Hand-over after the visit to the rental firm

They hire out bench robots to laboratories and catering trials by the week, and want a small six-axis robot arm. Expect 500 a year. The first hirers will serve soup, so it comes with a small serving ladle.

**Work.** Payload 3 kg, its centre up to 80 mm beyond the tool face and 50 mm off the tool axis. Reach 532 mm from shoulder to wrist centre. Joint speeds, base to tool: 210, 170, 225, 300, 300 and 420°/s. The base joint must turn through at least 300°. Repeat within ±0.1 mm. The arm must hold its load when power fails.

**Fits to.** Their steel bench plate is 200 mm wide and 320 mm long, with four M8 threads on a 144 mm square centred 100 mm from the front and both sides, and two 6 mm dowels 158 mm apart on the crosswise centre line. Base and sockets stay inside the plate. The tool face is ISO 9409-1-31.5-4-M5. Their 200 V cabinets have a size 10 B one-lever hood for power and a 16-pin M20 plug for position signals. Hirers need four 4 mm air lines at 5 bar and ten 24 V signal wires near the tool.

**Hard use.** Arms are bolted down, unbolted and shipped all year. Two people lift one, so 30 kg at most with the ladle. It must not need zeroing again after transport. Nothing loose may catch a hand or a dish. Rooms are dry, 5 to 35 °C; staff wipe the arm with a damp cloth. It works inside the hirer's guard. Their own fitters replace worn drive parts with hand tools.

**Price and making.** A middle-priced product: cost matters, but a failed hire costs them more. We are machine builders with a small-batch machine shop. Assembly is by hand at benches, and any special tool must pay for itself at this volume.

---

**What three kilograms does to each joint**

The load's centre can lie 90 + 80 mm ahead of the wrist centre and 50 mm aside, a lever of √(170² + 50²) = 177 mm. The bend joint J5 then carries 3 × 9.81 × 0.177 = 5.2 N m, and about 5.6 N m with the wrist's own weight. The forearm roll J4 sees the same with the wrist bent square.

At the shoulder J2 the payload gives 29.4 × (0.532 + 0.177) = 21 N m. I estimate the links at 33 N m more, so 54 N m in all. The elbow J3 needs about 21 N m. These link weights must be confirmed on the first arm.

The base joint J1 lifts nothing, but swings about 3 kg m² with the arm stretched. At 210°/s, or 3.67 rad/s, that is ½ × 3 × 3.67² = 20 J for its stop to absorb.

**Gears without play, motors beside them**

At the tool face, 622 mm from J1, three arcminutes of gear play would be 622 × 0.00087 = 0.54 mm. Ordinary planetary gears with that play fail the ±0.1 mm target on J1, where gravity doesn't hold the teeth to one side. All six joints therefore get strain wave reducers.

A motor in line with the J2 reducer would be simplest. The 150 W motor is 117 mm long, though, and would stick out more than 200 mm from the arm's middle. Laid across the lower arm and joined by a belt, it keeps that side within 105 mm. J1 to J4 use hollow units, J5 and J6 smaller cup sets.

| Joint | Motor | Belt, reducer | Rated / needed, N m | Motor at top speed |
|---|---|---|---|---|
| J1 | 100 W | 18:60, 50 | 25 / acceleration only | 5,830 rpm |
| J2 | 150 W | 24:48, 100 | 62 / 54 | 5,670 rpm |
| J3 | 100 W | 24:44, 80 | 27 / 21 | 5,500 rpm |
| J4 | 60 W | 20:44, 50 | 7.3 / 5.6 | 5,500 rpm |
| J5 | 30 W | 20:24, 80 | 6.4 / 5.6 | 4,800 rpm |
| J6 | 30 W | 20:24, 50 | 3.5 / 1.5 | about 4,260 rpm with J5 moving |

For J2, 0.48 N m × 2 × 100 at 65% efficiency gives 62 N m. The motors may run to 6,000 rpm but hold rated torque only to 3,000, so top speed is for the seconds of a move.

Every motor has a brake that holds its rated torque. At J2 that is 0.48 × 200 = 96 N m against 54.

**Two motors that stay out of the wrist**

A J6 motor ahead of the bend axis would move the tool face out by its 86 mm length. That adds 29.4 × 0.086 = 2.5 N m to J5, which then needs 8.1 N m and has 6.4. Both wrist motors therefore lie across the forearm. One belt turns the J5 reducer. The other turns a shaft on the J5 axis, and a mitre pair passes its motion to J6. Bending J5 also turns J6 slightly, which the controller must cancel.

**A harness that mostly twists**

Hoses outside the arm are easy to replace, but catch hands and dishes. I run everything inside: up through J1, out at the shoulder, along the lower arm, in at the elbow and forward through J4.

The lower arm is a fork. Its near cheek holds the reducer and belt; its far cheek holds a hollow steel trunnion in a 50 × 65 mm bearing. A single cheek would be lighter, but the harness would have to leave through the driven pulley, and that joint's belt couldn't come off without pulling it out. The trunnion gives it a 43 mm bore of its own.

The bundle is 14.5 mm thick in the 24 mm J1 tube and 11.5 mm in the 16.5 mm J4 tube, which fills 37% and 49% of them. Padded ties hold it on both sides of each of these joints. On the forearm, the hirer's lines end at four air unions and a ten-pin socket.

**Stopping the base joint past 340°**

A fixed post with a buffer on each side would take those buffers' width out of the travel. Instead an 8 mm rocker stands between two 12 mm urethane buffers sunk in the base. A 10 mm pin at 63 mm radius meets it at 180° − asin(9/63) = 171.8° either way, just past the ±170° range. The estimated blow is 4.5 kN, still to be tested. J2 and J3 have cast lugs that meet rubber pads 1° past their ranges. At full speed J2 brings about ½ × 3 × 2.97² = 13 J to a 4 mm pad; both joints' pads and lugs must be sized for such blows before release.

**Castings at 500 a year**

A block for the lower arm with its stop lugs would measure about 370 × 140 × 150 mm and weigh 21 kg, most of it chips. Die-casting tools don't pay at this volume, and the closed rooms need sand cores anyway. Turret, lower arm, elbow and forearm are sand-cast A356 with 1.2° draft and walls mostly of 5 to 7 mm. Bearing and reducer seats are machined.

The base is cast iron. Aluminium would save about 4 kg, which the weight limit doesn't demand, and iron stands repeated bolting better. J2's peak of 157 N m puts 157 / (2 × 0.144) = 545 N on each of two M8 bolts.

The small wrist body and nose are milled from 6061 blocks, because close bores enter them from several sides. Trunnions and tool flange are turned C45 with ground seats. Motor plates are laser-cut steel with slots for belt tension. The covers are moulded ABS with a 2.5 mm skin. Each arm cover and each forearm cover fits both sides, so three moulds serve five covers.

**Sockets, zero and supply**

Sockets go on one plate behind the base, where they need no width. Homing switches would make every hirer run a zeroing routine, so the encoders are absolute and backed by a 3.6 V cell. The board has a second cell socket, so the cell can be changed without losing zero.

**Putting it together and taking it apart**

The J1 reducer, motor and belt are built on a steel ring, the turret goes over them, and the set is bolted into the base from below. Lower arm, elbow and forearm follow. The wrist is built on the bench and slid into its fork. The harness goes in before the covers close.

The J2, J3, J5 and J6 belts come off under a cover. With the J2 or J3 belt off, its motor's brake no longer holds the arm, so that joint must first be run to the end of its range, from where it can sink only 1° onto its stop: J2 fully forward with the forearm stretched, J3 fully down with the lower arm upright. Even with the full load, J2's 20 × 10 mm pad at 66.5 mm radius then bears 54 / 0.0665 = 812 N, or 4 N/mm², which its hard rubber stands. J4, J5 and J6 have no stops, so before their belts come off the load must be removed and the wrist left hanging straight down. The J1 and J4 belts surround the harness, which must be drawn out first; for J1 the turret must come off too. That is the price of hiding the cables.

**Check against the brief**

- **Payload:** not shown yet. The static sums above pass, with J5 closest at 5.6 of 6.4 N m; link weights to be tested. At 60% efficiency instead of 70%, J5 gives only 5.5 N m. This must be measured, also at 5 °C, and an 18-tooth motor pulley fitted if it falls short.
- **Reach:** met, 260 + √(270² + 30²) = 532 mm.
- **Speeds:** within the motors' limit; a full shift at full load is to be tested.
- **Base turn:** met, 340°.
- **Repeatability:** to be tested.
- **Holding without power:** met by the brake ratings on every joint, J5 closest at 0.095 × 96 = 9.1 N m against 5.6.
- **Bench plate:** met. The base reaches 87 mm forward, 85 mm to each side and 188 mm back over its sockets, where the plate has 100, 100 and 220; bolts and dowels match.
- **Tool face, cabinet plugs, air and signal lines:** met in size: four M5 on a 31.5 mm circle, a size 10 B and a 16-pin M20 socket, four 10 bar unions and ten 30 V pins. The firm must still tell us its plugs' contact layouts.
- **Ladle:** met; it sits on an adapter with four M5 screws.
- **Weight:** met, 27.1 kg with the ladle.
- **Zero after transport:** provided for; the cell's life in storage is to be tested.
- **Nothing loose outside:** met with the ladle, once the two lifting eyes and their tether for transport are screwed out; with them fitted, J3 must stop at 175°. Missed with a gripper, whose own hoses run outside from the forearm ports; the forearm only has two threads for a hose clamp. A close sleeve from the ports to the gripper must hold them in, and the controller must then limit J5 and J6: a full turn of J6 would wind π × 40 = 126 mm of it round the tool flange, and that much slack can catch. The angles that are left have to be tested.
- **Damp wiping, and 5 to 35 °C:** to be tested. The joints have seals. Water that crept under a cover could reach 200 V wiring, so the moulded covers, the turret's doors and the connector plate lie on gaskets of sponge rubber, pressed to 1 mm. The floor lid and the port plate, which come off only with the harness, have to be bedded in silicone, which the model doesn't show yet.
- **Repair with hand tools:** met for the belts, with J2 or J3 resting on its stop, though J1 and J4 are long jobs. Motors and hollow reducers are only screwed in, but the reducers and the J1 motor need the harness out and the arm propped. Missed for the bearings that are pressed on, which need a press, and for the tool flange's bearing, to which the flange is ground. Trunnions, wrists and the housings and shafts in the fork are therefore stocked complete from the first hire, with bearings fitted and flange ground, which ties up money in spares. The two shims that take up end play in the fork lie under the J5 cap and the lower housing's flange, where they can be chosen anew for each arm; behind the pressed bearings, fitters couldn't change them. Fitters then need no press, but must still draw out the harness to change a trunnion.
- **Cost, and whether the cover moulds pay:** not costed; that sum is due before any mould is ordered.

Besides the J2 and J3 stops, two weak spots remain. J4, J5 and J6 have no hard stops, so only the controller protects the harness in J4 from overtwisting. J4 needs a stop that still allows its 360°; none is drawn so far. The lower arm has a thick corner where the motor deck meets the side wall, which may hide a shrinkage void; I'll have the first castings X-rayed there.

The model that follows doesn't have the sleeve for a gripper's hoses. Its length, and the angles that it leaves to J5 and J6, must be worked out with the first gripper.

design.py (build123d, millimetres) builds the pieces and their assembly, and ends with product, the parts list, where each made piece names the folder of its shop programs. Its other words: bodies: what moves as one, the first standing still; joins: how the copies of a body hold; joints: a tree, each at 0 in the pose drawn; couples: gears, screws, belts and cables; cables: drawn only; order: each copy with the way it comes from, and how far; show: about six seconds of the product at work; stands: false if it is held, hung or bolted down; mounted: what a wall, door or bench holds; yearly: how many are made in a year; spec: the ratings, loads, sizes and flows of such a product; drives: what moves each axis; tools: tool points with their payload; harnesses: wires and cables with their ends, holds and runs, cut to length. Part 1 of 4:

FILE: design.py
"""Six-axis industrial arm, 3 kg payload, 532 mm reach, carrying a ladle."""
import functools
import math
from typing import NamedTuple

from build123d import *

# ---------------------------------------------------------------- axes and pose
SHOULDER_Z, ARM_L, ELBOW_RISE, FORE_L, FLANGE_D = 290, 260, 30, 270, 90
LEAN, ROLL, BEND = 29, 90, 88
J2_RANGE, J3_RANGE, OVERRUN = (-85, 90), (-55, 190), 1  # from upright; from square to the lower arm; the stop pads lie so far past each end
DRAFT, WALL, LEAD, PLAY, TIGHT = 1.2, 6, 0.5, 0.04, 0.01  # casting draft and wall, lead-in chamfer, pilot clearance, press of a bearing or dowel
SLIDE = 0.01  # play of a bearing's outer ring that slides into its H7 seat; its inner ring is pressed on the shaft
NIP, FLOAT = 0.1, 0.3  # gap beside a ring that screws clamp; end play of a bearing that doesn't locate
SLOPE = math.tan(math.radians(DRAFT))
PITCH = {2: 0.4, 2.5: 0.45, 3: 0.5, 4: 0.7, 5: 0.8, 6: 1, 8: 1.25}
CLEAR = {2: 2.4, 2.5: 2.9, 3: 3.4, 4: 4.5, 5: 5.5, 8: 9}
HEAD = {2: (3.8, 1.5), 2.5: (4.5, 2), 3: (5.5, 2.5), 4: (7, 3), 5: (8.5, 4), 8: (13, 6)}  # head, key


# ---------------------------------------------------------------- drive units
class Unit(NamedTuple):
    """Hollow strain wave unit with its own crossed roller bearing; z = 0 is the flange's input side."""
    od: float
    flange: float
    pcd: float
    screw: float
    body: float
    depth: float
    out_z: float
    in_z: float
    bore: float
    shaft: float
    out_d: float
    out_pcd: float
    out_n: int
    out_screw: float
    in_d: float
    in_pcd: float
    teeth: int  # of its pulley
    lap: float  # of its pulley over the input end

    @property
    def pilot(self):
        """The mouth of the shaft seal's bore, on which the next link is centred."""
        return self.shaft + 5

    @property
    def belt_z(self):
        """The middle of its pulley and belt."""
        return self.in_z + self.lap - PULLEY_W / 2


class Cup(NamedTuple):
    """Strain wave component set; z = 0 is the circular spline's face on the cup's side."""
    od: float
    width: float
    pcd: float
    screw: float
    low: float
    pd: float
    boss: float
    boss_t: float
    bore: float
    boss_pcd: float
    boss_screw: float
    pin_pcd: float
    pin: float
    pin_l: float
    pin_head: float
    hub: float
    hub_top: float
    shaft: float
    set_screw: float


class Motor(NamedTuple):
    """AC servo motor with brake and encoder, with its slotted plate and pulley; z = 0 is its face. All but the smallest are round behind a square flange."""
    name: str
    plate: str
    pulley: str
    plug: str  # for phases, earth and brake
    watts: int
    torque: float  # N m without end, and what the brake holds; three times this at peak
    amps: float
    side: float
    cap: float  # across the encoder
    stator: float
    brake: float
    encoder: float
    pilot: float
    pcd: float
    screw: float
    shaft: float
    shaft_l: float
    plate_l: float
    plate_t: float
    slot_y: float
    teeth: int
    hub: float
    rim: float
    set_screw: float


UNIT25 = Unit(115, 9, 102, 4, 90, 27.5, 21, -33.5, 29, 35, 76, 57, 12, 4, 42, 35.5, 60, 3)
UNIT25C = Unit(107, 9, 96, 4, 84, 26, 21, -32, 21, 26, 70, 46, 8, 5, 34, 27.5, 48, 4)  # the slimmer cup type
UNIT17 = Unit(84, 7, 74, 3, 64, 28.5, 20, -35.5, 19, 24, 54, 40, 12, 3, 32, 25.5, 44, 5.5)
CUP14 = Cup(50, 6, 44, 3, -18.5, 35.6, 23, 3, 11, 17, 3, 18, 3, 8, 3, 14.6, 10, 6, 3)
CUP11 = Cup(40, 5, 35, 2.5, -17.2, 28, 18, 2.4, 6, 12, 3, 15, 2, 10, 7.5, 12.5, 8.6, 5, 2)
BIG = Motor("Large", "Large", "Large", "Mini-Fit 2x3", 100, 0.32, 1.1, 40, 40, 56, 29, 20, 30, 46, 4, 8, 25, 41, 3, 26, 24, 16, 26, 4)
LONG = BIG._replace(name="Shoulder", watts=150, torque=0.48, amps=1.6, stator=68)
UPRIGHT = BIG._replace(name="Turret", pulley="Turret", teeth=18, rim=21)
MID = Motor("Roll", "Roll", "Roll", "Micro-Fit 2x3", 60, 0.19, 0.7, 35, 25, 46, 22, 18, 25, 39, 3, 6, 22, 36, 2, 22.5, 20, 14, 23, 3)
SMALL = Motor("Small", "Small", "Small", "Micro-Fit 2x3", 30, 0.095, 0.45, 25, 25, 46, 22, 18, 20, 28, 3, 5, 22, 30, 2, 17, 20, 14, 23, 3)
ENCODER_PLUG = "JST GH 6"
SOCKETS = {"Mini-Fit 2x3": (14.4, 10.2, 9), "Micro-Fit 2x3": (10.4, 7.4, 6), ENCODER_PLUG: (9.2, 4.6, 3)}  # all latch; 600 V 9 A, 600 V 5 A, 50 V 1 A
MOTOR_FLANGE, MOTOR_GAP, RIDGE_W, RIDGE_H, EAR_W = 7, 1, 18, 3, 13  # flange; its gap to a milled window; socket ridge of the J1 motor; ears of the J4 plate
UNIT_SCREWS, WRIST_TEETH = 12, 24
UNIT_STEP, UNIT_THREAD = 1, 1.5  # the output stands so far before the housing, and the shaft before the output; depth of its threads in diameters
BUSH_FLANGE = {UNIT25C: 2, UNIT17: 3}  # under the output screws' heads
BELT_PITCH, BELT_W, BELT_LAND, GROOVE_D, GROOVE_DEPTH, GROOVE_FLARE = 3, 9, 0.38, 2, 1.28, 15  # HTD 3M
BELTS = {1: (70, UNIT25.teeth, UPRIGHT), 2: (96, UNIT25C.teeth, LONG), 3: (119, UNIT17.teeth, BIG),  # belt teeth, driven teeth, motor
         4: (73, UNIT17.teeth, MID), 5: (105, WRIST_TEETH, SMALL), 6: (84, WRIST_TEETH, SMALL)}
PULLEY_W, PULLEY_WEB = 10, 3  # driven pulleys: width, web
HUB_L, RIM_T, FACE_W, FLAT = 7.5, 1.2, 10.3, 0.5  # motor pulleys; depth of the flats on shafts
MITRE_M, MITRE_N, MITRE_BACK, MITRE_SCREW = 0.8, 20, 16, 13
B685, B6805, B6808, B6810 = (5, 11, 5), (25, 37, 7), (40, 52, 7), (50, 65, 7)
CROSSED_ROLLER_BEARING_D = 25  # bore
CROSSED_ROLLER_BEARING_OD = 41  # outer diameter
CROSSED_ROLLER_BEARING_B = 8  # width
CROSSED_ROLLER_BEARING_PITCH = 32.7  # rollers' circle
CROSSED_ROLLER_BEARING_ROLLER = 3.0  # roller diameter, about
CROSSED_ROLLER_BEARING_SEAM = 41  # diameter at which the split shows
ROLLER = CROSSED_ROLLER_BEARING_D, CROSSED_ROLLER_BEARING_OD, CROSSED_ROLLER_BEARING_B

# ---------------------------------------------------------------- base
FOOT, FOOT_T, FOOT_BOLT, BOLT_SEAT = 85, 11, 72, 8
FOOT_PIN, FOOT_PINS = 6, [(0, -79), (0, 79)]  # for two dowels in the bench
ANCHOR_L, ANCHOR_WASHER = 20, 1.6  # M8 into a steel bench
DRUM_R, RIM_R, RIM_Z, BASE_H = 78, 85, 113, 123
BOX_X0, BOX_X1, BOX_Y, BOX_H, THROAT_Y = 84, 155, 60, 101, 46
BROW_X0, BROW_X1, BROW_H = 126, 144, 113  # the box's top sweeps up to its rear rim
DECK_Z0, DECK_Z1, J1_FACE = 47, 58, 56
STOP_R, STOP_PIN, STOP_PIN_L = 63, 10, 26  # J1's pin meets a rocker at +-171.8 degrees
ROCKER_X, ROCKER_Z, ROCKER_T, ROCKER_TIP = (-69, -47), (25, 70), 8, 10  # it stands in a pocket of the deck, between two buffers
BUFFER, BUFFER_T = 20, 12  # one takes 20 J, the stretched arm at full speed, in 9 degrees and with 4.5 kN on the pin
V_RING_R, V_RING_Z = 77, 117  # the lip that seals J1
TIE_PAD, J2_PAD, J3_PAD, PAD_R = (12, 10, 2), (20, 10, 4), (6.5, 14, 3), 1  # rubber under the cable ties and on the stops
SUMP_R, FLOOR_T, FLOOR_LID_D, FLOOR_LID_Z, FLOOR_LID_PCD = 61, 12, 144, 5, 134
EARTH_STACK = 0.5, 0.8, 0.9  # toothed washer under each earth ring, plain and spring washer over it
BASE_TIE_X, BASE_TIE_Z, SHEET, PLATE_T, HEAVY_T = 46, 37, 2, 3, 4
HATCH_Y, HATCH_Z0, HATCH_Z1, PANEL_Z = 48, 14, 88, 51
PANEL_SCREWS = [(u, v) for u in (-53, 53) for v in (-36, 36)]
POWER_AT, POWER_CUTOUT, ENCODER_AT = -27, (35, 65), (33, 17)  # heavy-duty housing size 10 B, whose one lever swings outward
POWER_SCREWS = [(u, v) for u in (-16, 16) for v in (-41.5, 41.5)]
POWER_HOLES = [(POWER_AT + u, v) for u, v in POWER_SCREWS]
UNION_D, USER_D, ENCODER_D = 8, 12, 20  # threads of pitch 1
PANEL_AIR, PANEL_USER = [(7, v) for v in (-24, -8, 8, 24)], (33, -19)
BOARD_AT, BOARD_W, BOARD_L, BOARD_T, BOARD_LIFT = 29, 36, 70, 1.6, 30
BOARD_HOLES = [(u, v) for u in (-14, 14) for v in (-31, 31)]
CELL_D, CELL_L, CELL_AT, CELL_LIFT, CLIP_T, CLIP_FOOT = 14.5, 25, (26, -3), 11.5, 1.4, 2

# ---------------------------------------------------------------- turret
RING_R, RING_Z0, RING_Z1, DISC_R, DISC_Z = 81, 125, 132, 73, 142
COLUMN_Y, COLUMN_TOP, COLUMN_FRONT, COLUMN_NOSE, COLUMN_BACK = 48, 220, 51, 39, 89
HEAD_Y, HUB_Y, HUB_R, INNER_Y = 39, 41, 45, 32  # turret and elbow: side, hub face, hub, inside
HEAD_ROWS = [(200, 55, 34, 84, 8), (218, 55, 31, 83, 8), (236, 55, 22, 71, 8),  # z, front, its nose angle, back, its nose angle
             (254, 54, 14, 57, 10), (272, 54, 12, 54, 11), (SHOULDER_Z, 54, 11, 54, 11)]
SKIRT_R, SKIRT_IN, SKIRT_Z, SKIRT_BORE, SKIRT_PILOT, SKIRT_PCD = 70, 66.5, 91, 57.5, 118, 128
CARRIER_TOP, J1_MOTOR_Z, TURRET_TIE_Z = 94, 131, 212
J2_STOP_R, J2_STOP_Y = 61.5, 66  # top and end of the lug that carries the J2 pads; the lower arm's rim passes over it, both as cast
DOOR_X, DOOR_Y, DOOR_Z, DOOR_H, DOOR_RIM = 91, 33, 181, 28, 6  # the J1 motor's plugs lie straight behind this door
SIDE_DOOR_AT = 20, 53, 185  # a like door on the far side opens on the cable tie and the belt's tension screws
DOOR_SCREWS = [(u, v) for u in (-34.5, 34.5) for v in (-29.5, 29.5)]
MAST_SCREWS = [(-50.5, 1), (-50.5, -8)]

# ---------------------------------------------------------------- lower arm: J2 at the origin, J3 on +z
ARM_R2, ARM_R3, ARM_X, ARM_BLEND = 58, 52, 39, 40
BELT_SIDE, CABLE_SIDE = 78, 72  # from the middle to each cover
CHEEK_Y, UPPER_GAP_Y, CROTCH_Z, CROTCH_R = 43, 48, 63, 98
CROTCH_BEVEL, ROOF_ANGLE, ROOF_R, ROOF_T = 6, 30, 26.5, 4  # the crossbar clears the turret below; its roof slopes, so far from the J3 motor's axis, to clear the folded forearm
J3_STOP_R, J3_STOP_Y, J3_STOP_HALF, J3_LUG = 52, 46.5, 30, 12  # the J3 pads lie on the far cheek; degrees to each pad's face, and across a lug of the elbow
POCKET_Y, SEAT_Y, MOTOR_DECK, TIE_DECK, ARM_TIES = 54, 50, 72, 68, (82, 144)
TRUNNION_PILOT, TRUNNION_PCD, TRUNNION_D, TRUNNION_T, TRUNNION_BORE = 66, 75, 84, 4, 43
LUG_R, LUG_FROM, LUG_TO, LUG_Y, LUG_GAUGE_Y = 72, 10, 30, 70, 54  # the drafted flanks lie at these angles in the gauge plane
LUG_BEVEL = 6  # on the lugs' inner edges, which pass over the top of the turret's column
BUMP_X, BUMP_Z = 53, (180, 191)  # boss on the near cheek's rear edge
ARM_SCREWS = [(0, 307.5, 90), (34.5, 204, 0), (-34.5, 204, 180), (35, 49, 15), (-35, 49, 165)]  # across, along, outward
ARM_COVER_H, SKIN, COVER_SEAT = 27, 2.5, 4
GASKET = 1  # sponge rubber, as pressed; the moulded covers end so far above their seats

# ---------------------------------------------------------------- elbow: J3 at the origin, the forearm toward -x
ELBOW_FRONT, ELBOW_BACK, ELBOW_LOW, ELBOW_R = -50, 56, 55, 95
ELBOW_ROWS = [(ELBOW_FRONT, 63, 46), (-32, 69, 41), (-14, 77, 27), (4, 82, 14), (22, 84, 7), (39, 82, 6), (ELBOW_BACK, 72, 6)]  # x, shoulder, crown angle
NECK_R, NECK_X, NECK_L = 50, -68, 12
EYE_X, EYE_Y, EYE_Z, EYE_BOSS, EYE_TURNS = -36, 35, 87, 7, 3600
EYE_ROOT, EYE_TAPER = 53, 12  # each boss runs out into the wall, clear of the land of the J3 pads
J4_LEDGE_X, ELBOW_TIE_Y, ELBOW_TIE_Z = -15, -18.5, -1
LID_SCREWS = [(31, -47, -45), (-31, -47, -135), (31, 58, 45), (-31, 58, 135)]
BRACKET_L, BRACKET_W, BRACKET_FOOT, BRACKET_HOLES = 58, 12, 23, (10.5, 18)

# ---------------------------------------------------------------- forearm: J4 along x, J5 along z
FORE_Y, FORE_Z, FORE_BACK, FORK_X, FORK_Z, FORK_HUB_Z, FORK_HUB_R = 43, 53, -101, -202, 39, 36, 36
RIB_X, RIB_Y, HUMP_R, HUMP_X0, HUMP_X1 = -219, 5.5, 70, -177, -128
FORE_WALL_X, FORE_DECK_Z, FORE_SEAT_Z, FORE_POCKET_Z, FORE_TIE_X, WRIST_BELT_Z = -96, 38, 45, 46.5, -114.5, 56
FORE_SCREWS = [(-308.5, 0, 180), (-212, 38.5, 90), (-212, -38.5, -90), (-107, 37, 45), (-107, -37, -45)]
FORE_COVER_H, PLUG_X, PLUG_D, PLUG_GRIP = 14, -146, 14, 1.3
ACCESS_D = 6  # plugged holes in the fork's root, in line with the J4 output screws
CLAMP_X, CLAMP_Y, CLAMP_SCREWS = -104, 52, [(0, -8), (0, 8)]  # pad with two screws for a user's hose clamp
PORT_AIR, PORT_USER, PORT_SCREWS = [(-52, v) for v in (-31, -16, 16, 31)], (-55, 0), [(-49, -43), (-66, 0), (-49, 43)]
LEGEND_L, LEGEND_T = 20, 1

# ---------------------------------------------------------------- wrist: distances from the wrist centre
WRIST_R, WRIST_Z, NOSE_FLANGE, NOSE_R, NOSE_END = 32, 34.5, 37, 31, 77
NOSE_SCREWS = [(u, v) for u in (-26, 26) for v in (-28.5, 28.5)]
CARTRIDGE_D, CARTRIDGE_PILOT, CARTRIDGE_PCD, CARTRIDGE_TOP = 66, 54, 60, 48
J5_SEAT, J5_RING, J5_CAP_TOP, J5_BEARINGS = 34, 22, 46, (13, 44.5)
J6_SEAT, J6_RING, NOSE_BORE, NOSE_STEP, SEAT_BACK, SEAT_PCD = 40.8, 63, 54, 44, 38, 47.5
J6_BEARINGS, CROSS_BEARINGS, SHAFT_START, SEAL = (18.5, 24.7), (18.5, 43), 6.5, (40, 47, 4)
RETAINER_D, RETAINER_PCD, RETAINER_T, RING_WAY = 26, 19, 1, 9.2  # holds a shaft bearing's outer ring; the bore that clears its inner ring
FORK_SHIM, J5_SHIM = 0.3, 0.5  # under the lower housing's flange and the J5 cap; each chosen at assembly to take up the end play
HUB_SPACER = 0.5  # keeps the J5 wave generator's hub off its bearing's outer ring
HUB_NIP = 0.01  # the tool flange's end is ground to suit its bearing: the J6 hub nips the inner ring by so much, and seats on the flange
TOOL_D, TOOL_PCD, TOOL_RECESS, TOOL_PIN = 40, 31.5, 20, 5  # ISO 9409-1-31.5-4-M5
ADAPTER, ADAPTER_T, ADAPTER_PILOT, HANDLE_D, HANDLE_SEAT, HANDLE_L, BOWL_AT, BOWL_L, BOWL_W = 40, 10, 3, 12, 3, 92, 169, 58, 34

X, Y, Z = Vector(1, 0, 0), Vector(0, 1, 0), Vector(0, 0, 1)
UP, DOWN = (Align.CENTER, Align.CENTER, Align.MIN), (Align.CENTER, Align.CENTER, Align.MAX)
CENTRE = [(0, 0)]


# ================================================================ sketches and features
def facing(origin, normal, across=X):
    return Plane(origin=origin, x_dir=across, z_dir=normal)


def polar(r, angle):
    return r * math.cos(math.radians(angle)), r * math.sin(math.radians(angle))


def bolt_circle(pcd, count, start=0):
    return [polar(pcd / 2, start + 360 * k / count) for k in range(count)]


def outline(corners):
    """A face through the corners (x, y) or (x, y, radius)."""
    points, stops = [Vector(c[0], c[1]) for c in corners], []
    for k, corner in enumerate(corners):
        p, r = points[k], corner[2] if len(corner) > 2 else 0
        a, b = (points[k - 1] - p).normalized(), (points[(k + 1) % len(points)] - p).normalized()
        half = math.acos(max(-1, a.dot(b))) / 2
        stops.append((p + a * (r / math.tan(half)), p + (a + b).normalized() * (r / math.sin(half) - r), p + b * (r / math.tan(half))) if r else (p,))
    edges = []
    for stop, following in zip(stops, stops[1:] + stops[:1]):
        if len(stop) == 3:
            edges.append(Edge.make_three_point_arc(*stop))
        if (stop[-1] - following[0]).length > 1e-6:
            edges.append(Edge.make_line(stop[-1], following[0]))
    face = Face(Wire(edges))
    return face if face.normal_at().Z > 0 else outline(corners[::-1])


def oblong(x0, x1, y0, y1, r=0):
    return outline([(x0, y0, r), (x1, y0, r), (x1, y1, r), (x0, y1, r)])


def symmetric(half):
    """A face from the corners (x, y, radius) of its right half."""
    return outline(half + [(-x, y, r) for x, y, r in half[::-1]])


def wedge(r0, r1, start, end, inset=0, corner=0):
    """A stop lug between two radii, whose flanks lie parallel to the rays at start and end, inset from them."""
    def flank(r, angle, way):
        return tuple(a + b for a, b in zip(polar(r, angle), polar(inset, angle + 90 * way)))
    return outline([flank(r0, start, 1), (*flank(r1, start, 1), corner), (*flank(r1, end, -1), corner), flank(r0, end, -1)])


def crowned(half, low, low_angle, high, high_angle, r):
    """A section with flat sides at +-half and two bowed ends, which leave the sides at -low and high."""
    def nose(at, angle, way):
        a = math.radians(angle)
        return way * (at + half * math.tan(a)), 0, (half / math.cos(a) - r * math.tan(math.pi / 4 - a / 2) - 1) / math.tan(a)
    return outline([nose(low, low_angle, -1), (-low, -half, r), (high, -half, r), nose(high, high_angle, 1), (high, half, r), (-low, half, r)])


def waisted(grow=0):
    """The lower arm's outline: two round ends blended into a straight waist."""
    def blend(radius, centre, way):
        a = math.acos((ARM_X + ARM_BLEND) / (radius + ARM_BLEND))
        along = centre + way * (radius + ARM_BLEND) * math.sin(a)
        return [(ARM_X + ARM_BLEND - (ARM_BLEND - grow) * math.cos(t), along - way * (ARM_BLEND - grow) * math.sin(t)) for t in (a, a / 2, 0)]
    right = blend(ARM_R2, 0, 1) + blend(ARM_R3, ARM_L, -1)[::-1]
    left, arc = [(-x, y) for x, y in right[::-1]], Edge.make_three_point_arc
    return Face(Wire([arc(*right[:3]), Edge.make_line(*right[2:4]), arc(*right[3:]), arc(right[5], (0, ARM_L + ARM_R3 + grow), left[0]),
                      arc(*left[:3]), Edge.make_line(*left[2:4]), arc(*left[3:]), arc(left[5], (0, -ARM_R2 - grow), right[0])]))


def fore_outline(grow=0, corner=9):
    w = FORE_Y + grow
    return outline([(-FORE_L - w, -w, w), (FORE_BACK + grow, -w, corner + grow), (FORE_BACK + grow, w, corner + grow), (-FORE_L - w, w, w)])


def prism(plane, face, start, end, edge=0):
    """The face drawn along the plane's normal, with both ends' edges rounded."""
    with BuildPart() as solid:
        extrude(plane.offset(start) * face, end - start, dir=plane.z_dir)
        if edge:
            ends = solid.faces().sort_by(Axis(plane.origin, plane.z_dir))
            fillet(ends[0].edges() + ends[-1].edges(), edge)
    return solid.part


def drafted(plane, face, half, edge=0):
    """The face drawn to both sides of a parting plane, with casting draft."""
    with BuildPart() as solid:
        extrude(face, half, taper=DRAFT)
        if edge:
            fillet(solid.faces().sort_by(Axis.Z)[-1].edges(), edge)
        mirror(about=Plane.XY)
    return plane * solid.part


def spun(corners, plane=Plane.XY):
    """A solid of revolution about the plane's normal, from corners (radius, height[, edge radius])."""
    return plane * Solid.revolve(Plane.XZ * outline(corners), 360, Axis.Z)


def notch(plane, start, end):
    """The V of a zero mark, along the plane's normal; the metal lies toward its -y."""
    return prism(plane, outline([(0, -1.2), (2.2, 1), (-2.2, 1)]), start, end)


def rod(plane, at, d, start, end):
    return Solid.make_cylinder(d / 2, end - start, Plane(plane.from_local_coords((at[0], at[1], start)), plane.x_dir, plane.z_dir))


class Cut(NamedTuple):
    """Round machined features on one face: a fitting "seat", a "recess", a drilled "hole", a flat-bottomed "sink", a reamed "pin" hole, a blind "tap" or a "through tap"."""
    name: str
    kind: str
    face: Plane
    at: list
    d: float
    depth: float


def drill_depth(cut):
    """How deep the drill's full diameter goes under a blind thread or pin hole."""
    return cut.depth + (3 * PITCH[cut.d] if cut.kind == "tap" else 1)


def cutters(cuts):
    """The metal that the cuts take away."""
    solids = []
    for cut in cuts:
        r, above = cut.d / 2, 4 if cut.kind in ("recess", "sink") else 0.5
        side = [(r + LEAD, above), (r + LEAD, 0), (r, -LEAD)] if cut.kind == "seat" else [(r, above)]
        floor = [(r, -cut.depth), (0, -cut.depth)]
        if cut.kind in ("tap", "pin"):
            core = r - (PITCH[cut.d] / 2 if cut.kind == "tap" else 0.1)
            floor[1:] = [(core, -cut.depth), (core, -drill_depth(cut)), (0, -drill_depth(cut) - core * math.tan(math.radians(20)))]
        tool = spun([(0, above), *side, *floor])
        solids += [cut.face * Pos(p[0], p[1]) * tool for p in cut.at]
    return solids


def earth_cuts(face, wall):
    """A bare seat and a thread for an earth wire's own screw."""
    return [Cut("earth seat", "sink", face.offset(1.5), CENTRE, 11, 1.5), Cut("earth screw", "through tap", face, CENTRE, 4, wall + 0.5)]


# ================================================================ castings
FLOOR, DECK, PANEL = facing((0, 0, 0), -Z), Plane.XY.offset(DECK_Z1), facing((BOX_X1, 0, PANEL_Z), X, Y)
HATCH_RIM = PANEL.offset(-GASKET)  # carries the connector plate's gasket
FOOT_BOLTS = [(u * FOOT_BOLT, v * FOOT_BOLT) for u in (-1, 1) for v in (-1, 1)]
TIE_HOLES = [(0, -BIG.slot_y), (0, BIG.slot_y)]
BASE_TIE, EARTH = facing((BASE_TIE_X, 0, BASE_TIE_Z), -Z), facing((0, -44, DECK_Z0), -Z)
TUBE_STEP, RING_DEPTH, DECK_HOLE = 6.5, 2, 34
FIXTURE_HOLES = [(x, y) for x in (-20, 20) for y in (-48, 48)]  # the base is screwed to its milling fixture through these, which are then plugged
BASE_CUTS = [Cut("lid recess", "recess", FLOOR, CENTRE, FLOOR_LID_D + 1, FLOOR_LID_Z),
             Cut("lid screws", "through tap", FLOOR.offset(-FLOOR_LID_Z), bolt_circle(FLOOR_LID_PCD, 4, 45), 4, FLOOR_T - FLOOR_LID_Z),
             Cut("tie bridge screws", "tap", BASE_TIE, TIE_HOLES, 4, 8),
             *earth_cuts(EARTH, DECK_Z1 - DECK_Z0),
             Cut("floor bolts", "hole", FLOOR, FOOT_BOLTS, CLEAR[8], FOOT_T + 1),
             Cut("bench dowels", "pin", FLOOR, FOOT_PINS, FOOT_PIN, 7),
             Cut("bolt seats", "sink", Plane.XY.offset(BOLT_SEAT + 2), FOOT_BOLTS, 18, 2),
             Cut("J1 output face", "recess", DECK, CENTRE, UNIT25.body + 2, DECK_Z1 - J1_FACE),
             Cut("cable tube seat", "seat", Plane.XY.offset(J1_FACE), CENTRE, UNIT25.pilot, TUBE_STEP),
             Cut("J1 output screws", "hole", Plane.XY.offset(J1_FACE), bolt_circle(UNIT25.out_pcd, UNIT25.out_n), CLEAR[4], J1_FACE - DECK_Z0),
             Cut("clamping holes", "hole", DECK, FIXTURE_HOLES, ACCESS_D, DECK_Z1 - DECK_Z0),
             Cut("seal track", "recess", Plane.XY.offset(BASE_H), CENTRE, 2 * V_RING_R + 3, BASE_H - V_RING_Z),
             Cut("room for the socket's screws", "sink", HATCH_RIM, POWER_HOLES, 5, 2),
             Cut("connector plate screws", "tap", HATCH_RIM, PANEL_SCREWS, 4, 6)]


@functools.cache
def base_body():
    ridge = FOOT * SLOPE
    with BuildPart() as body:
        extrude(outline([(-FOOT, -FOOT, 13), (FOOT, -FOOT, 13), (FOOT + ridge, 0), (FOOT, FOOT, 13), (-FOOT, FOOT, 13), (-FOOT - ridge, 0)]), 2 * FOOT_T)
        extrude(Plane.YZ * outline([(-2 * FOOT, 0), (2 * FOOT, 0), (2 * FOOT, FOOT_T - ridge), (0, FOOT_T + ridge), (-2 * FOOT, FOOT_T - ridge)]), 2 * FOOT, both=True, mode=Mode.INTERSECT)
        add(spun([(0, 0), (DRUM_R + 4, 0), (DRUM_R + 4, FOOT_T - 1), (DRUM_R, FOOT_T + 5, 6), (DRUM_R, RIM_Z - 5, 5), (RIM_R, RIM_Z, 2), (RIM_R, BASE_H, 3), (0, BASE_H)]))
        add(drafted(Plane.XZ, oblong(0, BOX_X0 + 20, -10, BOX_H - 4, 4), THROAT_Y, 3))
        fillet(body.edges(Select.NEW), 4)
        add(drafted(Plane.XZ, outline([(BOX_X0, -20, 12), (BOX_X1 + 20, -20, 12), (BOX_X1 + 20, BROW_H, 12), (BROW_X1, BROW_H, 14), (BROW_X0, BOX_H, 20), (BOX_X0, BOX_H, 12)]), BOX_Y, 9))
        fillet(body.edges(Select.NEW), 4)
        extrude(oblong(-2 * FOOT, BOX_X1 - GASKET, -2 * FOOT, 2 * FOOT), 2 * BASE_H, mode=Mode.INTERSECT)
    return body.part


@functools.cache
def base_room():
    r = DRUM_R - WALL
    with BuildPart() as room:
        front, back, top = BOX_X0 + WALL, BOX_X1 - 12, BOX_H - WALL - 1
        add(prism(Plane.XZ, outline([(front, WALL, 6), (back, WALL, 6), (back, BROW_H - WALL - 3, 5), (BROW_X0 + 2, top, 10), (front, top, 6)]), WALL - BOX_Y, BOX_Y - WALL, 4))
        add(prism(Plane.YZ, oblong(WALL - THROAT_Y, THROAT_Y - WALL, FLOOR_T, BOX_H - 10, 4), 40, BOX_X0 + 20))
        add(rod(Plane.XY, (0, 0), 2 * DRUM_R, DECK_Z0, BASE_H), mode=Mode.SUBTRACT)
        add(prism(Plane.YZ, oblong(-HATCH_Y, HATCH_Y, HATCH_Z0, HATCH_Z1, 4), BOX_X1 - 20, BOX_X1 + 8))
        add(spun([(0, -8), (SUMP_R, -8), (SUMP_R, FLOOR_T), (r, FLOOR_T, 2), (r, DECK_Z0, 3), (DECK_HOLE / 2, DECK_Z0), (DECK_HOLE / 2, DECK_Z1), (r, DECK_Z1, 2.5), (r, BASE_H + 8), (0, BASE_H + 8)]))
        add([rod(BASE_TIE, p, 11, -15, 0) for p in TIE_HOLES], mode=Mode.SUBTRACT)
        foot, floor, wide = ROCKER_Z[0], DECK_Z1 - BUFFER - 2, ROCKER_T / 2 + BUFFER_T  # pocket for the J1 stop, in a boss under the deck
        boss = [(wide + 7, DECK_Z0 + 1, 0), (wide + 7, floor - WALL, 5), (ROCKER_T + 3, foot - WALL, 5)]
        pocket = [(wide, DECK_Z1 + 4, 0), (wide, floor, 1.5), (ROCKER_T, floor, 1.5), (ROCKER_T / 2 + 0.5, foot, 0)]
        add(prism(Plane.YZ, symmetric(boss), -DRUM_R, ROCKER_X[1] + 3 + WALL), mode=Mode.SUBTRACT)
        add(prism(Plane.YZ, symmetric(pocket), ROCKER_X[0] - 1, ROCKER_X[1] + 3))
    return room.part


def casting(body, room, cuts):
    with BuildPart() as link:
        add(body)
        add(room, mode=Mode.SUBTRACT)
        for cut in cuts:
            add(cutters([cut]), mode=Mode.SUBTRACT)
    return link.part


def make_base():
    return casting(base_body(), base_room(), BASE_CUTS)


def hub_cuts(z, unit):
    """A link between the lower arm's cheeks: the reducer's output on the near side, a ball bearing on the far side."""
    near, far = facing((0, -HUB_Y, z), -Y), facing((0, HUB_Y, z), Y)
    return [Cut("output face", "recess", near, CENTRE, unit.body + 2, HUB_Y - HEAD_Y),
            Cut("bush seat", "seat", facing((0, -INNER_Y, z), Y), CENTRE, unit.pilot, HEAD_Y - INNER_Y + 0.5),
            Cut("output screws", "hole", near.offset(HEAD_Y - HUB_Y), bolt_circle(unit.out_pcd, unit.out_n), CLEAR[unit.out_screw], HEAD_Y - INNER_Y + 0.5),
            Cut("bearing seat", "seat", far, CENTRE, B6810[1] + SLIDE, B6810[2] + FLOAT),
            Cut("bearing shoulder", "recess", far.offset(-B6810[2]), CENTRE, B6810[1] - 4, HUB_Y - B6810[2] - INNER_Y + 0.5)]


def hubs(z):
    return spun([(0, -HUB_Y), (HUB_R - 1, -HUB_Y), (HUB_R + 2, 6 - HUB_Y), (HUB_R + 2, HUB_Y - 6), (HUB_R - 1, HUB_Y), (0, HUB_Y)], facing((0, 0, z), Y))


def hub_holes(z, unit):
    """Cored holes on the joint's axis: for the output bush, and for the harness."""
    axis = facing((0, 0, z), Y)
    return [rod(axis, (0, 0), unit.shaft, -HUB_Y - 6, 2 - INNER_Y), rod(axis, (0, 0), B6810[1] - 9, INNER_Y - 2, HUB_Y + 6)]


SKIRT, DOOR, SIDE_DOOR = facing((0, 0, SKIRT_Z), -Z), facing((DOOR_X, 0, DOOR_Z), X, Y), facing(SIDE_DOOR_AT, Y)
SKIRT_SCREWS, J1_PIN = bolt_circle(SKIRT_PCD, 8)[1:], (STOP_R, 0)
J2_STOPS = 180 + J2_RANGE[1] + OVERRUN - LUG_FROM, 360 + J2_RANGE[0] - OVERRUN + LUG_FROM  # the rays on which the lower arm's lugs meet the pads
J2_PAD_Y = J2_STOP_Y - J2_PAD[0] / 2
TURRET_EARTH = facing((DOOR_X - 9, DOOR_Y - 6.5, DOOR_Z + DOOR_H - 6.5), X, Y)
TURRET_CUTS = [Cut("carrier seat", "seat", SKIRT, CENTRE, SKIRT_PILOT, 3.5),
               Cut("carrier screws", "tap", SKIRT, SKIRT_SCREWS, 5, 12.5),
               *hub_cuts(SHOULDER_Z, UNIT25C),
               *earth_cuts(TURRET_EARTH, 8),
               Cut("door screws", "through tap", DOOR, DOOR_SCREWS, 4, 9),
               Cut("side door screws", "tap", SIDE_DOOR, DOOR_SCREWS, 4, 7)]


def door_outline(grow=0):
    w, h = DOOR_Y + DOOR_RIM + grow, DOOR_H + DOOR_RIM + grow
    return oblong(-w, w, -h, h, 5)


def turret_head(wall):
    """The column narrows into the round shoulder head."""
    half, r = (INNER_Y, 3) if wall else (HEAD_Y, 7)
    sections = [Plane.XY.offset(z) * crowned(half, front - wall, a, back - wall * (1.3 if 225 < z < 260 else 1), b, r) for z, front, a, back, b in HEAD_ROWS]
    with BuildPart() as head:
        loft(sections)
        revolve(sections[-1].split(Plane.YZ, Keep.BOTTOM), Axis((0, 0, SHOULDER_Z), Y), 180)
    return head.part


@functools.cache
def turret_body():
    with BuildPart() as body:
        extrude(Plane.XY.offset(RING_Z0 + 2) * crowned(COLUMN_Y, COLUMN_FRONT, COLUMN_NOSE, COLUMN_BACK - 3, 7, 9), COLUMN_TOP - RING_Z0 - 2)
        fillet(body.faces().sort_by(Axis.Z)[-1].edges(), 7)
        add(spun([(RING_R - 2, RING_Z0), (RING_R + 30, RING_Z0), (RING_R + 30, DISC_Z), (RING_R - 2, RING_Z0 + 2.5)]), mode=Mode.SUBTRACT)
        add(spun([(0, SKIRT_Z), (SKIRT_R, SKIRT_Z), (SKIRT_R, RING_Z0), (RING_R, RING_Z0 + 0.6), (RING_R, RING_Z1, 3), (DISC_R + 1, RING_Z1 + 1, 2),
                  (DISC_R, DISC_Z, 4), (40, DISC_Z + 11), (0, DISC_Z + 11)]))
        fillet(body.edges(Select.NEW), 2.5)
        add(turret_head(0))
        add(hubs(SHOULDER_Z))
        w, h = DOOR_Y + DOOR_RIM, DOOR_H + DOOR_RIM
        add(prism(DOOR, outline([(-w, -h, 5), (0, -h - 1), (w, -h, 5), (w, h, 5), (0, h + 1), (-w, h, 5)]), -8, 0))
        extrude(SIDE_DOOR.offset(-16) * door_outline(16 * SLOPE), 16, taper=DRAFT)
        lug = Pos(0, SHOULDER_Z) * wedge(J2_STOP_R - J2_PAD_Y * SLOPE, J2_STOP_R + 2 * J2_PAD[1], *J2_STOPS, J2_PAD[2] - J2_PAD_Y * SLOPE)
        add(drafted(Plane.XZ, lug, J2_STOP_Y).split(Plane.XZ))  # stop lug
    return body.part


@functools.cache
def turret_room():
    with BuildPart() as room:
        add(rod(Plane.XY, (0, 0), 2 * SKIRT_IN, SKIRT_Z - 6, DISC_Z + 15))
        add(prism(Plane.XY, oblong(0, SKIRT_R, -34, 34), 0, SHOULDER_Z), mode=Mode.INTERSECT)  # way in for the J1 motor
        add(spun([(0, SKIRT_Z - 6), (SKIRT_BORE, SKIRT_Z - 6), (SKIRT_BORE, SKIRT_Z + 17), (SKIRT_IN - 2, SKIRT_Z + 23), (SKIRT_IN - 2, DISC_Z - 4, 3), (36, DISC_Z + 6), (0, DISC_Z + 6)]))
        add(prism(Plane.XY, crowned(COLUMN_Y - WALL, COLUMN_FRONT - 4, COLUMN_NOSE, COLUMN_BACK - WALL - 1, 7, 5), DISC_Z - 4, COLUMN_TOP - WALL, 3))
        add(turret_head(WALL))
        add(hub_holes(SHOULDER_Z, UNIT25C))
        add([prism(door, oblong(-DOOR_Y, DOOR_Y, -DOOR_H, DOOR_H, 8), -15, 6) for door in (DOOR, SIDE_DOOR)])
        add(prism(TURRET_EARTH, oblong(-5, 25, -5, 5, 5), -8, 0), mode=Mode.SUBTRACT)  # lug for the earth screw
    return room.part


def make_turret():
    return casting(turret_body(), turret_room(), TURRET_CUTS)


def arm_side(side, y, z=0):
    """A face of the lower arm that looks out on that side, with its y along the arm."""
    return facing((0, side * y, z), Y * side, X * -side)


def centres(axis):
    """Distance between the pulleys that the axis's belt gives."""
    teeth, driven, motor = BELTS[axis]
    free = BELT_PITCH * (teeth - (driven + motor.teeth) / 2)
    step = BELT_PITCH * (driven - motor.teeth) / math.tau
    return round((free + math.sqrt(free ** 2 - 8 * step ** 2)) / 4, 2)


def cheek_seat(unit):
    """Where a reducer's flange lies on the cheek when its output touches the next link."""
    return HEAD_Y + unit.out_z - unit.flange


def cheek_cuts(name, side, z, seat, flange, pilot, screws, d):
    face = arm_side(side, seat, z)
    return [Cut(f"{name} flange seat", "recess", arm_side(side, POCKET_Y, z), CENTRE, flange + 1, POCKET_Y - seat),
            Cut(f"{name} bore", "seat", face, CENTRE, pilot, seat - CHEEK_Y + 0.5),
            Cut(f"{name} screws", "through tap", face, screws, d, seat - CHEEK_Y + 0.5)]


ARM_RIMS, ARM_MOTORS = [arm_side(-1, BELT_SIDE), arm_side(1, CABLE_SIDE)], (centres(2), ARM_L - centres(3))
ARM_EARTH = facing((BIG.slot_y + 0.8, TIE_DECK, sum(ARM_TIES) / 2), Y)
J3_STOPS = 270 - J3_STOP_HALF, 270 + J3_STOP_HALF  # the rays on which the elbow's lugs meet the pads
ARM_CUTS = [Cut("room for the J2 reducer", "recess", ARM_RIMS[0], CENTRE, UNIT25C.od + 1, BELT_SIDE - POCKET_Y),
            *cheek_cuts("J2 reducer", -1, 0, cheek_seat(UNIT25C), UNIT25C.od, UNIT25C.body, bolt_circle(UNIT25C.pcd, UNIT_SCREWS), UNIT25C.screw),
            *cheek_cuts("J3 reducer", -1, ARM_L, cheek_seat(UNIT17), UNIT17.od, UNIT17.body, bolt_circle(UNIT17.pcd, UNIT_SCREWS), UNIT17.screw),
            *cheek_cuts("J2 trunnion", 1, 0, SEAT_Y, TRUNNION_D, TRUNNION_PILOT, bolt_circle(TRUNNION_PCD, 6), 4),
            *cheek_cuts("J3 trunnion", 1, ARM_L, SEAT_Y, TRUNNION_D, TRUNNION_PILOT, bolt_circle(TRUNNION_PCD, 6), 4),
            Cut("motor plate screws", "through tap", arm_side(-1, MOTOR_DECK), [(u * BIG.slot_y, z) for z in ARM_MOTORS for u in (-1, 1)], 4, 7),
            *earth_cuts(ARM_EARTH, 8),
            Cut("tie bridge screws", "through tap", arm_side(1, TIE_DECK), [(u * BIG.slot_y, z) for z in ARM_TIES for u in (-1, 1)], 4, 8.5),
            *[Cut("cover screws", "tap", face, ARM_SCREWS, 4, 9.5) for face in ARM_RIMS]]


@functools.cache
def arm_body():
    with BuildPart() as body:
        add(drafted(Plane.XZ, waisted(BELT_SIDE * SLOPE), BELT_SIDE))
        split(bisect_by=ARM_RIMS[1], keep=Keep.BOTTOM)
        top = ARM_L + ARM_R3 + 3.5
        add(drafted(Plane.XZ, oblong(-12, 12, ARM_L, top, 3), 62, 1).split(Plane.XZ))  # pad for the zero mark
        add(notch(facing((0, 0, top), (0, -1, -SLOPE)), CHEEK_Y - 1, 62), mode=Mode.SUBTRACT)
        add(drafted(Plane.XZ, oblong(0, BUMP_X + BELT_SIDE * SLOPE, *BUMP_Z, 5), BELT_SIDE - 2, 2).split(Plane.XZ))
        for start, end in ((LUG_FROM, LUG_TO), (180 - LUG_TO, 180 - LUG_FROM)):  # stop lugs
            add(drafted(Plane.XZ, wedge(ARM_R2 - 8, LUG_R, start, end, -LUG_GAUGE_Y * SLOPE, 3), LUG_Y, 1).split(Plane.XZ))
    return body.part


def roof(reach, half, top, r):
    """The corners in which the crossbar's slope, reach from the J3 motor's axis, meets its side and its top."""
    across, up = polar(1, ROOF_ANGLE)
    return [(half, ARM_MOTORS[1] + (reach - half * across) / up, r), ((reach - (top - ARM_MOTORS[1]) * up) / across, top, r)]


@functools.cache
def arm_forks():
    """The gaps for the turret and the elbow."""
    lower = [(CROTCH_R, -CROTCH_R, 6), (CROTCH_R, CROTCH_Z + 20, 6), (ARM_X + 20 - CROTCH_BEVEL, CROTCH_Z + 20, 6), (ARM_X - CROTCH_BEVEL, CROTCH_Z, 6)]
    upper = [(CROTCH_R, ARM_L + CROTCH_R, 6), (CROTCH_R, ARM_MOTORS[0], 6), *roof(ROOF_R, ARM_X + 20, ARM_L - CROTCH_R, 10)]
    bosses = [spun([(0, 0), (HUB_R, 0), (HUB_R + 6, 8), (0, 8)], arm_side(side, CHEEK_Y, ARM_L)) for side in (-1, 1)]
    land = [prism(Plane.XZ, Pos(0, ARM_L) * wedge(r, J3_STOP_R + J3_PAD[1], *J3_STOPS, J3_PAD[2]), -POCKET_Y, -y) for r, y in ((J3_STOP_R, HUB_Y), (HUB_R, CHEEK_Y))]  # carries the J3 pads
    cone = spun([(LUG_R - LUG_BEVEL - 1, -1), (LUG_R + 2, -1), (LUG_R + 2, LUG_BEVEL + 2)], arm_side(-1, CHEEK_Y))
    bevels = cone & prism(Plane.XZ, oblong(-CROTCH_R, CROTCH_R, *(polar(LUG_R, angle)[1] for angle in (0, LUG_TO + 5))), 0, LUG_Y)
    return [prism(Plane.XZ, symmetric(lower), -CHEEK_Y, CHEEK_Y, 4) + bevels, prism(Plane.XZ, symmetric(upper), -UPPER_GAP_Y, UPPER_GAP_Y, 5) - bosses - land]


@functools.cache
def arm_room():
    low, high, window = CROTCH_Z + 4.5, ARM_L - CROTCH_R - 5, BIG.side / 2 + MOTOR_GAP
    with BuildPart() as room:
        add(prism(Plane.XZ, waisted(-WALL), POCKET_Y, BELT_SIDE + 6, 2.5))
        for x, z, way in ARM_SCREWS:
            add(prism(Plane.XZ, Pos(x, z) * Rot(0, 0, way) * oblong(-4.5, 12, -5, 5, 4.5), 0, BELT_SIDE + 6), mode=Mode.SUBTRACT)
        add(prism(Plane.XZ, oblong(-2.5, 2.5, high, ARM_L - HUB_R - 2), 0, POCKET_Y + 8), mode=Mode.SUBTRACT)  # rib under the elbow seat
        mirror(about=Plane.XZ)
        add(prism(Plane.XZ, oblong(-ARM_X, ARM_X, CROTCH_Z, high + 5), -TIE_DECK, MOTOR_DECK), mode=Mode.SUBTRACT)
        add(prism(Plane.XZ, symmetric([(ARM_X - WALL, low, 6), *roof(ROOF_R - ROOF_T, ARM_X - WALL, high, 6)]), -POCKET_Y, POCKET_Y))
        for way, deck in ((1, MOTOR_DECK - 6.5), (-1, TIE_DECK - 8)):  # beyond the cheeks the room is square, and a window leads through each deck
            add(prism(Plane.XZ, oblong(WALL - ARM_X, ARM_X - WALL, low, high, 4), *sorted((way * POCKET_Y, way * deck))))
            add(prism(Plane.XZ, oblong(-window, window, low, high, 3), *sorted((way * POCKET_Y, way * BELT_SIDE))))
    return room.part


def make_lower_arm():
    return casting(arm_body(), [arm_room(), *arm_forks()], ARM_CUTS)


NECK, ELBOW_REAR = facing((NECK_X, 0, ELBOW_RISE), -X, -Z), facing((ELBOW_BACK, 0, 0), X, Y)
J4_LEDGE, ELBOW_EARTH = facing((J4_LEDGE_X, 0, ELBOW_RISE - centres(4)), X, Z), facing((ELBOW_BACK, 30.5, 30), X, Y)
J4_SEATS = [oblong(-EAR_W / 2, EAR_W / 2 - 0.5, way * (MID.slot_y - 5), way * (MID.slot_y + 5), 2) for way in (-1, 1)]
EYES = [(EYE_X, -EYE_Y), (EYE_X, EYE_Y)]
J3_LUGS = J3_STOPS[1] + J3_RANGE[1] + OVERRUN - 360, J3_STOPS[0] + J3_RANGE[0] - OVERRUN - J3_LUG  # where each stop lug begins


def slots(motor):
    return [(0, -motor.slot_y), (0, motor.slot_y)]


ELBOW_CUTS = [Cut("lid screws", "tap", ELBOW_REAR, LID_SCREWS, 3, 7),
              Cut("tie bracket screws", "through tap", ELBOW_REAR, [(ELBOW_TIE_Y, ELBOW_TIE_Z + u) for u in BRACKET_HOLES], 4, 12.5),
              Cut("earth screw", "through tap", ELBOW_EARTH, CENTRE, 4, 12.5),
              Cut("motor plate screws", "through tap", J4_LEDGE, slots(MID), 4, 8.5),
              *hub_cuts(0, UNIT17),
              Cut("J4 reducer bore", "seat", NECK, CENTRE, UNIT17.body, NECK_L + 1),
              Cut("J4 reducer screws", "tap", NECK, bolt_circle(UNIT17.pcd, UNIT_SCREWS), 3, 8),
              Cut("lifting eyes", "tap", Plane.XY.offset(EYE_Z), EYES, 6, 12)]


def elbow_section(shoulder, crown, wall=0, half=HEAD_Y, r=11):
    return Rot(0, 0, 90) * crowned(half, ELBOW_LOW - 1 - wall, 5, shoulder - wall, crown, r)


@functools.cache
def elbow_body():
    with BuildPart() as body:
        loft([Plane.YZ.offset(x) * elbow_section(shoulder, crown) for x, shoulder, crown in ELBOW_ROWS])
        fillet(body.faces().sort_by(Axis.X)[0].edges(), 7)
        for way in (-1, 1):  # draft
            split(bisect_by=Plane((ELBOW_FRONT + 0.1, 0, 0), z_dir=(1, way * SLOPE, 0)))
        with BuildSketch(NECK.offset(-NECK_L)):
            Circle(NECK_R)
        with BuildSketch(NECK.offset(-NECK_L - 17)), Locations((-5, 0)):
            Ellipse(NECK_R - 5, INNER_Y + 1)
        loft()
        add(rod(NECK, (0, 0), 2 * NECK_R, -NECK_L, 0))
        add(hubs(0))
        for x, y in EYES:
            add(spun([(0, EYE_ROOT), (3, EYE_ROOT), (EYE_BOSS, EYE_ROOT + EYE_TAPER, 10), (EYE_BOSS, EYE_Z), (0, EYE_Z)], facing((x, y, 0), Z)))
        add(drafted(Plane.XZ, oblong(-6, 24, 52, 71, 3), HUB_Y + 1, 1).split(Plane.XZ))  # pad for the zero mark
        add(notch(facing((0, -HUB_Y - 1, 0), Z, -X), 52, 71), mode=Mode.SUBTRACT)
        for start in J3_LUGS:
            lug = wedge(J3_STOP_R - 1, J3_STOP_R + J3_PAD[1] + 1, start, start + J3_LUG, -J3_STOP_Y * SLOPE)
            add(drafted(Plane.XZ, lug, J3_STOP_Y).split(Plane.XZ, Keep.BOTTOM))
    return body.part

@functools.cache
def elbow_room():
    with BuildPart() as room:
        loft([Plane.YZ.offset(x) * elbow_section(shoulder, crown, 5, INNER_Y, 5) for x, shoulder, crown in ELBOW_ROWS])
        split(bisect_by=Plane.YZ.offset(ELBOW_FRONT + WALL))
        split(bisect_by=ELBOW_REAR.offset(-12), keep=Keep.BOTTOM)
        for way in (-1, 1):  # ledges for the J4 motor plate
            add(prism(J4_LEDGE, oblong(-EAR_W / 2 - 2, EAR_W / 2 - 0.5, way * (MID.slot_y - 5), way * HEAD_Y, 2), -8, -1), mode=Mode.SUBTRACT)
        add([prism(J4_LEDGE, seat, -1, 0) for seat in J4_SEATS], mode=Mode.SUBTRACT)
        add(prism(ELBOW_REAR, symmetric([(20, -50.5, 3), (30, -39, 3), (30, -21, 3), (26, -15, 3), (26, 56, 3)]), -14, 6))  # widest where the J4 motor's plate goes in
        add(prism(ELBOW_REAR, oblong(-HEAD_Y, ELBOW_TIE_Y + BRACKET_W / 2, ELBOW_TIE_Z + 2 * SHEET + 0.5, ELBOW_TIE_Z + BRACKET_FOOT, 3), -12, 6), mode=Mode.SUBTRACT)  # lug for the tie bracket
        add(spun([(0, 6), (UNIT17.body / 2 - 2.5, 6), (UNIT17.body / 2 - 2.5, -NECK_L), (UNIT17.body / 2 + 1.5, -NECK_L),
                  (UNIT17.body / 2 + 1.5, -UNIT17.depth - 1.5), (0, -UNIT17.depth - 1.5)], NECK))
        add(hub_holes(0, UNIT17))
    return room.part


def make_elbow_housing():
    return casting(elbow_body(), elbow_room(), ELBOW_CUTS)


def fore_side(side, z, x=0):
    return facing((x, 0, side * z), Z * side)


J4_FACE, J4_WAY, FORE_EARTH = NECK_X - UNIT17.out_z, UNIT17.pilot - 2, facing((-117, 21, -FORE_DECK_Z), -Z)
CUFF, PORT, FORE_AXIS = facing((NECK_X - 1, 0, 0), X, Y), facing((HUMP_X0, 0, 0), -X, Y), facing((0, 0, 0), X, Y)
J4_SCREWS, CLAMP = bolt_circle(UNIT17.out_pcd, UNIT17.out_n), facing((CLAMP_X, 0.1 - CLAMP_Y, 0), -Y)
ACCESS_CUTS = [Cut("access holes", "hole", facing((x, 0, 0), -X, Y), [p for p in J4_SCREWS if (abs(p[0]) < RIB_Y) == (x == RIB_X)], ACCESS_D, FORK_X + WALL - x) for x in (RIB_X, FORK_X)]
FORE_CUTS = [Cut("room for the reducer", "recess", CUFF, CENTRE, UNIT17.od + 4, NECK_X - J4_FACE - 3),
             Cut("J4 output face", "recess", FORE_AXIS.offset(J4_FACE + 2), CENTRE, UNIT17.body + 2, 2),
             Cut("cable tube seat", "seat", FORE_AXIS.offset(J4_FACE), CENTRE, UNIT17.pilot, TUBE_STEP),
             Cut("cable way", "recess", FORE_AXIS.offset(J4_FACE - TUBE_STEP), CENTRE, J4_WAY, 4),
             *earth_cuts(FORE_EARTH, WALL),
             Cut("J4 output screws", "hole", FORE_AXIS.offset(J4_FACE), J4_SCREWS, CLEAR[3], J4_FACE - FORE_WALL_X + 0.5),
             *ACCESS_CUTS,
             Cut("clamp screws", "tap", CLAMP, CLAMP_SCREWS, 3, 6),
             Cut("port plate screws", "tap", PORT, PORT_SCREWS, 3, 6),
             Cut("tie bracket screws", "through tap", fore_side(1, FORE_DECK_Z, FORE_TIE_X), [(0, 8 + v) for v in BRACKET_HOLES], 4, WALL + 0.5)]
for side, axis in ((1, 5), (-1, 6)):
    FORE_CUTS += [Cut("housing flange seat", "recess", fore_side(side, FORE_POCKET_Z, -FORE_L), CENTRE, CARTRIDGE_D + 1, FORE_POCKET_Z - FORE_SEAT_Z),
                  Cut("housing bore", "seat", fore_side(side, FORE_SEAT_Z, -FORE_L), CENTRE, CARTRIDGE_PILOT, FORE_SEAT_Z - FORK_HUB_Z + 0.5),
                  Cut("housing screws", "tap", fore_side(side, FORE_SEAT_Z, -FORE_L), bolt_circle(CARTRIDGE_PCD, 6, 30), 3, 6),
                  Cut("motor plate screws", "through tap", fore_side(side, FORE_DECK_Z, centres(axis) - FORE_L), slots(SMALL), 4, WALL + 0.5),
                  Cut("cover screws", "tap", fore_side(side, FORE_Z), FORE_SCREWS, 3, 7)]


@functools.cache
def fore_body():
    with BuildPart() as body:
        add(spun([(0, HUMP_X0), (HUMP_R, HUMP_X0), (HUMP_R, HUMP_X1, 12), (HUMP_R - 7, HUMP_X1 + 15, 5), (FORE_Y - 2, FORE_BACK - 4), (0, FORE_BACK - 4)], FORE_AXIS))
        add(prism(Plane.XY, oblong(FORK_X, 0, -2 * HUMP_R, -30), -FORE_Z, FORE_Z), mode=Mode.INTERSECT)
        add(drafted(Plane.XY, fore_outline(FORE_Z * SLOPE), FORE_Z))
        add(spun([(0, 0), (NECK_R, 0), (NECK_R, -26, 6), (NECK_R - 3, -40, 3), (0, -48)], CUFF))
        add(drafted(Plane.XY, oblong(CLAMP_X - 9, CLAMP_X + 6, -CLAMP_Y, -30, 2), 13, 1))
    return body.part


@functools.cache
def fore_fork():
    with BuildPart() as gap:
        add(prism(Plane.XZ, oblong(-FORE_L - 80, FORK_X, -FORK_Z, FORK_Z, 6), -HUMP_R, HUMP_R))
        add(prism(Plane.XY, outline([(RIB_X, -RIB_Y, 3), (FORK_X + 1, -RIB_Y - 1), (FORK_X + 1, RIB_Y + 1), (RIB_X, RIB_Y, 3)]), -FORE_Z, FORE_Z), mode=Mode.SUBTRACT)
        add([spun([(0, 0), (FORK_HUB_R, 0), (FORK_HUB_R + 3, 5), (0, 5)], fore_side(side, FORK_HUB_Z, -FORE_L)) for side in (-1, 1)], mode=Mode.SUBTRACT)
    return gap.part


@functools.cache
def fore_room():
    inner, front = FORE_Y - 5, FORK_X + 5
    with BuildPart() as room:
        add(prism(Plane.XY, fore_outline(-5), FORE_POCKET_Z, FORE_Z + 6, 2.5))
        add(prism(Plane.XY, oblong(front, FORE_BACK - 5, -inner, inner, 4), FORE_DECK_Z, FORE_Z + 2, 2.5))
        for x, y, way in FORE_SCREWS:
            add(prism(Plane.XY, Pos(x, y) * Rot(0, 0, way) * oblong(-4, 12, -4.5, 4.5, 4), 0, FORE_Z + 6), mode=Mode.SUBTRACT)
        mirror(about=Plane.XY)
        add(prism(Plane.XY, oblong(front, FORE_BACK - 5, -inner, inner, 4), WALL - FORE_DECK_Z, FORE_DECK_Z - WALL, 3))
        window = SMALL.side / 2 + MOTOR_GAP
        add(prism(Plane.XY, outline([(front + 3, -window, 2), (-130, -window, 3), (-130, -30, 4), (FORE_BACK - 6, -30, 4), (FORE_BACK - 6, window, 2), (front + 3, window, 2)]), -FORE_Z, FORE_Z))
        for way in (-1, 1):  # ways to the motors' plugs
            add(prism(Plane.XY, oblong(front + 8, -126, way * (SMALL.slot_y + 5.5), way * (inner - 3), 4), -FORE_DECK_Z - 1, FORE_DECK_Z + 1))
        add([rod(FORE_AXIS, (0, 0), 56, FORE_BACK - 8, FORE_WALL_X), rod(FORE_AXIS, (0, 0), J4_WAY - 5, FORE_BACK, NECK_X), rod(FORE_AXIS, (0, 0), UNIT17.od - 1, J4_FACE + 4.5, NECK_X + 6)])
        add(spun([(0, HUMP_X0 - 6), (HUMP_R - 4.5, HUMP_X0 - 6), (HUMP_R - 4.5, HUMP_X1 - 1), (HUMP_R - 11, HUMP_X1 + 11), (0, HUMP_X1 + 11)], FORE_AXIS)
            & prism(Plane.XY, outline([(FORK_X, -HUMP_R), (0, -HUMP_R), (0, -30), (HUMP_X0 + 10, -30), (HUMP_X0 + 10, -FORE_Y - 3), (FORK_X, -FORE_Y - 3)]), -36, 36)
            - [prism(Plane.YZ, oblong(-FORE_Y - 2, 0, way * (FORE_DECK_Z - WALL), way * FORE_Z), FORK_X, 0) for way in (-1, 1)])  # way to the ports
        x, y = PORT_SCREWS[1]
        add(prism(PORT, oblong(-HUMP_R - 3, x + 3.5, y - 4, y + 4, 3.5), -11, 6), mode=Mode.SUBTRACT)  # boss for the port plate's middle screw
    return room.part


def make_forearm():
    return casting(fore_body(), [fore_room(), fore_fork(), prism(Plane.XY, oblong(FORK_X - 1, HUMP_X0, -HUMP_R, -FORE_Y), -HUMP_R, HUMP_R)], FORE_CUTS)


# ================================================================ moulded covers
def dome(face, height, taper, edge):
    with BuildPart() as solid:
        extrude(face, height, taper=taper)
        fillet(solid.faces().sort_by(Axis.Z)[-1].edges(), edge)
    return solid.part


def wells(screws, r, start, height):
    """Scallops that run out through the side, for the heads of a cover's screws."""
    top = r + height * 0.06
    well = Solid.make_loft([(Plane.XY.offset(z) * outline([(-w, -w, w), (25, -w), (25, w), (-w, w, w)])).outer_wire() for z, w in ((start, r), (start + height, top))], True)
    return [Pos(x, y) * Rot(0, 0, way) * well for x, y, way in screws]


def cover_forms(outside, inside, screws, d):
    """A cover's outer form and the room under it."""
    r = HEAD[d][0] / 2 + 0.8
    with BuildPart() as outer:
        add(outside)
        add(wells(screws, r, COVER_SEAT, 45), mode=Mode.SUBTRACT)
        add([rod(Plane.XY, p, CLEAR[d], -1, COVER_SEAT + 1) for p in screws], mode=Mode.SUBTRACT)
    with BuildPart() as room:
        add(inside)
        add(wells(screws, r + SKIN - 0.4, -1, 45), mode=Mode.SUBTRACT)
    return outer.part, room.part


def hollowed(outer, room):
    with BuildPart() as cover:
        add(outer)
        add(room, mode=Mode.SUBTRACT)
    return cover.part


def gasketed(outer, room):
    """A cover that ends where its gasket begins."""
    with BuildPart() as cover:
        add(hollowed(outer, room))
        split(bisect_by=Plane.XY.offset(GASKET))
    return cover.part


def cover_gasket(outer, room):
    """Cut to the outline of the cover's foot."""
    return prism(Plane.XY, hollowed(outer, room).faces().sort_by(Axis.Z)[0], 0, GASKET)


def arm_cover_forms():
    return cover_forms(dome(waisted(), ARM_COVER_H, 20, 10), dome(waisted(-SKIN - 0.2), ARM_COVER_H - SKIN, 20, 10 - SKIN), ARM_SCREWS, 4)


def make_arm_cover():
    return gasketed(*arm_cover_forms())


def make_arm_cover_gasket():
    return cover_gasket(*arm_cover_forms())
